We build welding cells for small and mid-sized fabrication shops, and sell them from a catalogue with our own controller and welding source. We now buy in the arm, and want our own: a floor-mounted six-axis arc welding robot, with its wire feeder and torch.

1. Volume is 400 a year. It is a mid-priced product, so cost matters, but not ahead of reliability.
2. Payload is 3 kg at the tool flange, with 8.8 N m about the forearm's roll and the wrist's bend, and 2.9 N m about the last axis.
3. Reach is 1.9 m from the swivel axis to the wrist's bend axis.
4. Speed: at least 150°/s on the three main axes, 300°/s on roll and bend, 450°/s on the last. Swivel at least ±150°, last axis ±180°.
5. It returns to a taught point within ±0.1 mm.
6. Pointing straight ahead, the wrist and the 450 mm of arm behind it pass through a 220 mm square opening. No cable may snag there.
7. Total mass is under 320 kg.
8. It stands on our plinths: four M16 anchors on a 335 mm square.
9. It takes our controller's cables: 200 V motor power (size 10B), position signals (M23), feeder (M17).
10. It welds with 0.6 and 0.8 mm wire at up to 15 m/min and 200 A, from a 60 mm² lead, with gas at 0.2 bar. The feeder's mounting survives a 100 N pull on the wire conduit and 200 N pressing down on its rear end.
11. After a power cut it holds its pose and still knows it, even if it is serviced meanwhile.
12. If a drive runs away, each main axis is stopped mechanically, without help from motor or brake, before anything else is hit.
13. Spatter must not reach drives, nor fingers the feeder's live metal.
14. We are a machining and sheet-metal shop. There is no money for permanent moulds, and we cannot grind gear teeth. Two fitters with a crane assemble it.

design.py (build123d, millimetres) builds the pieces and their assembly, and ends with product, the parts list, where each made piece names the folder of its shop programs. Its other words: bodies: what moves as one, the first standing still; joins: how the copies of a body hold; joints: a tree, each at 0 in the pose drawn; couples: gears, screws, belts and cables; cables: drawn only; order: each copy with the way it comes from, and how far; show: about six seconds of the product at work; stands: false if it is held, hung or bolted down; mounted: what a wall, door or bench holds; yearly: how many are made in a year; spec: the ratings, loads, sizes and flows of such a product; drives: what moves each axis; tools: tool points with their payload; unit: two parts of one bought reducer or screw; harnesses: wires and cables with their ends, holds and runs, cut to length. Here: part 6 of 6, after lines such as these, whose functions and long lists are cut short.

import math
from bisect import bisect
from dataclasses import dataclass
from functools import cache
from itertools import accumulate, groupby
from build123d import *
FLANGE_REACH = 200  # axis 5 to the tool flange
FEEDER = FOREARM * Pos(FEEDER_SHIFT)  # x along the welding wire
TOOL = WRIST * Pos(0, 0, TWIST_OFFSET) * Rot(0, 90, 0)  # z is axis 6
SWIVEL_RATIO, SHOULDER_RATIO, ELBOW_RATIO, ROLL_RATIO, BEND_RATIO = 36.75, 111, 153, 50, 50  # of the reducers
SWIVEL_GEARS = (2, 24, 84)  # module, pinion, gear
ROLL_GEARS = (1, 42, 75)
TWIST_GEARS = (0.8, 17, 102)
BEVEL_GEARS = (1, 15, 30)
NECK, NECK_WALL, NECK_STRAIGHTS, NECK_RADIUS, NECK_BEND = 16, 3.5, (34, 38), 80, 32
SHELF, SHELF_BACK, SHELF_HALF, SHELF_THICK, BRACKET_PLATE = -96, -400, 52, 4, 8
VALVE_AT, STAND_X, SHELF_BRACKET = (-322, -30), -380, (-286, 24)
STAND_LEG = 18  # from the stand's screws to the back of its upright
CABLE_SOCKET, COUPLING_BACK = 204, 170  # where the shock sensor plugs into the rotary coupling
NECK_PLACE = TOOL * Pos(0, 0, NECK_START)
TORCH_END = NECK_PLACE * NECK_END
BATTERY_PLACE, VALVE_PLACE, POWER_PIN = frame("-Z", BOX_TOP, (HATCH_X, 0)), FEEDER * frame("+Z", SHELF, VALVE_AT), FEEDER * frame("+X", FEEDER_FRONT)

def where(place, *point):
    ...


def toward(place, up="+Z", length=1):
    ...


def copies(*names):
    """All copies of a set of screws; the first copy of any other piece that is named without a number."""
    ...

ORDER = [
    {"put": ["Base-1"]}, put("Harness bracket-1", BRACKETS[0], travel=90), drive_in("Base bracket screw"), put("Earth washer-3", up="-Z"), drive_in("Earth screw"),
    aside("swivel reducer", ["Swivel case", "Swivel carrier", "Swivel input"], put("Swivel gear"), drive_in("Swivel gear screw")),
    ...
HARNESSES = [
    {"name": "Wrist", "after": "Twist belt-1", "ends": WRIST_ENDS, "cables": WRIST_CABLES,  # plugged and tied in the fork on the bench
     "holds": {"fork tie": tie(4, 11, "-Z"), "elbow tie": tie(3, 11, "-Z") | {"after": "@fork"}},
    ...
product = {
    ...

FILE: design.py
    "couples": [
        {"follows": "swivel input", "drive": "swivel", "ratio": -SWIVEL_RATIO, "between": copies("Swivel input", "Swivel case"), "unit": True},
        {"follows": "swivel rotor", "drive": "swivel input", "ratio": SWIVEL_GEARS[2] / SWIVEL_GEARS[1], "between": copies("Swivel pinion", "Swivel gear")},
        {"follows": "shoulder rotor", "drive": "shoulder", "ratio": SHOULDER_RATIO, "between": copies("Shoulder input", "Shoulder carrier"), "unit": True},
        {"follows": "elbow rotor", "drive": "elbow", "ratio": ELBOW_RATIO, "between": copies("Elbow input", "Elbow case"), "unit": True},
        {"follows": "roll input", "drive": "roll", "ratio": ROLL_RATIO, "between": copies("Roll wave generator", "Roll flexspline"), "unit": True},
        {"follows": "roll rotor", "drive": "roll input", "ratio": ROLL_GEARS[2] / ROLL_GEARS[1], "between": copies("Roll pinion", "Roll gear")},
        {"follows": "bend input", "drive": "bend", "ratio": BEND_RATIO, "between": copies("Bend wave generator", "Bend flexspline"), "unit": True},
        {"follows": "bend rotor", "drive": "bend input", "between": ["Motor pulley-1", "Driven pulley-1"], "belt": "Bend belt-1"},
        {"follows": "pinion shaft", "drive": "twist", "ratio": -TWIST_GEARS[2] / TWIST_GEARS[1], "between": copies("Pinion shaft", "Twist gear")},
        {"follows": "bevel input", "drive": "pinion shaft", "ratio": -BEVEL_GEARS[2] / BEVEL_GEARS[1], "between": copies("Bevel pinion", "Bevel wheel")},
        {"follows": "twist rotor", "drive": "bevel input", "between": ["Motor pulley-2", "Driven pulley-2"], "belt": "Twist belt-1"},  # it also turns with the bend
        {"follows": "pressure roller", "drive": "feed", "between": copies("Roller outer ring", "Feed roll"), "friction": True},  # the wire between them turns it
    ],
    "drives": [  # motor torque x ratio x efficiency, and no more than reducer or gears bear
        {"joint": "swivel", "by": ["Large stator-1", "Large rotor-1"], "rated": 820, "peak": 2000, "speed": 170, "brake": True},
        {"joint": "shoulder", "by": ["Shoulder stator-1", "Shoulder rotor-1"], "rated": 1000, "peak": 2600, "speed": 170, "brake": True},  # at 3145 rpm and 168 V
        {"joint": "elbow", "by": ["Elbow stator-1", "Elbow rotor-1"], "rated": 290, "peak": 870, "speed": 175, "brake": True},
        {"joint": "roll", "by": ["Roll stator-1", "Roll rotor-1"], "rated": 32, "peak": 95, "speed": 340, "brake": True},  # 2.27 N m at the reducer, less up to 1.4 of drag
        {"joint": "bend", "by": ["Wrist stator-1", "Wrist rotor-1"], "rated": 22, "peak": 56, "speed": 340, "brake": True},
        {"joint": "twist", "by": ["Wrist stator-2", "Wrist rotor-2"], "rated": 6, "peak": 12, "speed": 520, "brake": True, "with": "bend"},
        {"joint": "feed", "by": ["Feed motor-1", "Feed rotor-1"], "rated": 3, "peak": 6, "speed": 900},
    ],
    "tools": [{"on": "Spindle-1", "at": where(TOOL, 0, 0, FLANGE_REACH), "payload_kg": 3}],
    # Rails. Amplifiers, brake outputs, contactors and the two-channel stop that cuts the drives are in the controller's cabinet, which is left out.
    #   200 V servo, one amplifier an axis, on the 10B socket: axis 1 10.7 A (28 peak) on 2.5 mm2, axis 2 13 A (34) on 4, axis 3 4.4 A (13) on 0.75,
    #     axis 4 2.8 A (8.5) on 0.5, axes 5 and 6 0.9 A (2.8) on 0.25. Axes 1 and 2 have the 16 A module, the others a 10 A module.
    #   24 V brakes, 2.1 A in all, one output an axis, on that socket's third module, and on 0.25 mm2 to each motor's power plug.
    #   5 V encoders, 0.55 A, and six serial inputs: M23 socket, encoder board, one screened cable an axis. 3.6 V backup from the pack under the hatch.
    #     Each screen ends on the encoder's frame pin, and on the board's FG net, which the brass pillars join to the panel.
    #   24 V feeder, from the welder's feed drive, on the M17 socket: feed motor 4 A on 0.75 mm2, gas valve 0.25 A.
    #     The shock sensor's break contact comes through the rotary coupling's slip ring and its own pair in the torch cable, and goes on from that socket to the stop circuit.
    #   Earth: the 10B frame's first-mating contact, each motor's earth wire, the base's bond and the panel's M6 stud for the site's lead meet on the earth block.
    #   Welding current, to 200 A with wire of 0.8: the welder's own 60 mm2 lead hangs from the cell's boom with the wire conduit, is held by the
    #     lead clamp and plugs into the welding socket; then feeder body, power pin, torch cable, rotary coupling, shock sensor, neck, tip holder and contact tip.
    #     Insulating plate and bushes, motor insulator and bushes, roll hub, wire coupler, the coupling's shell and torch mount keep it off the arm and the feed motor;
    #     feeder cover, plate and motor insulator box it in, and spring cup, inlet sleeve, nut cover, neck sleeve and nozzle insulator keep it from touch.
    "cables": [
        {"d": 3, "finish": "steel", "through": [["flange", where(place, 0, 0, z), toward(place)] for place, z in (  # the torch cable's coil liner runs on to the contact tip
            (TOOL, COUPLING_BACK + 2), (NECK_PLACE, NECK_STRAIGHTS[0]), (TORCH_END, -NECK_STRAIGHTS[1]), (TORCH_END, 35))]},
        {"d": 0.8, "finish": "copper", "through": [["flange", where(TORCH_END, 0, 0, z), toward(TORCH_END)] for z in (68, 85)]},
    ],
    "harnesses": HARNESSES,
    "order": ORDER,
    "show": [
        {"move": {"swivel": -35, "shoulder": 60, "elbow": 12, "roll": 25, "bend": 25, "twist": -110}, "seconds": 1.6},
        {"move": {"swivel": 30, "shoulder": 64, "elbow": 18, "roll": -25, "bend": 22, "twist": 110, "feed": 1440}, "seconds": 3, "steady": True},
        {"move": {"swivel": 0, "shoulder": 0, "elbow": 0, "roll": 0, "bend": 0, "twist": 0}, "seconds": 1.6},
    ],
    "stands": False,
    "mounted": ["Base-1"],
    "spec": {"grams": 292000,
             "loads": [{"joint": "roll", "newton_metres": 8.8}, {"joint": "bend", "newton_metres": 8.8}, {"joint": "twist", "newton_metres": 2.9},
                       {"on": "Wire coupler-1", "newtons": 100, "way": toward(FEEDER, "-X"), "at": where(FEEDER, STAND_X - STAND_LEG, 0, 0)},  # a snagged wire conduit
                       {"on": "Feeder bracket-1", "newtons": 200, "way": [0, 0, -1], "at": where(FEEDER, SHELF_BACK, 0, SHELF)}],
             "volts": 200, "flows": [{"of": "shielding gas", "bar": 0.2, "in": where(POWER_PIN, 20, 0, 10), "out": where(POWER_PIN, 0, 0, 18), "bore": 3},
                                     {"of": "shielding gas", "bar": 0.2, "in": where(TOOL, 0, 0, COUPLING_BACK + 3), "out": where(TORCH_END, 5.5, 0, 66), "bore": 1.5}]},
}
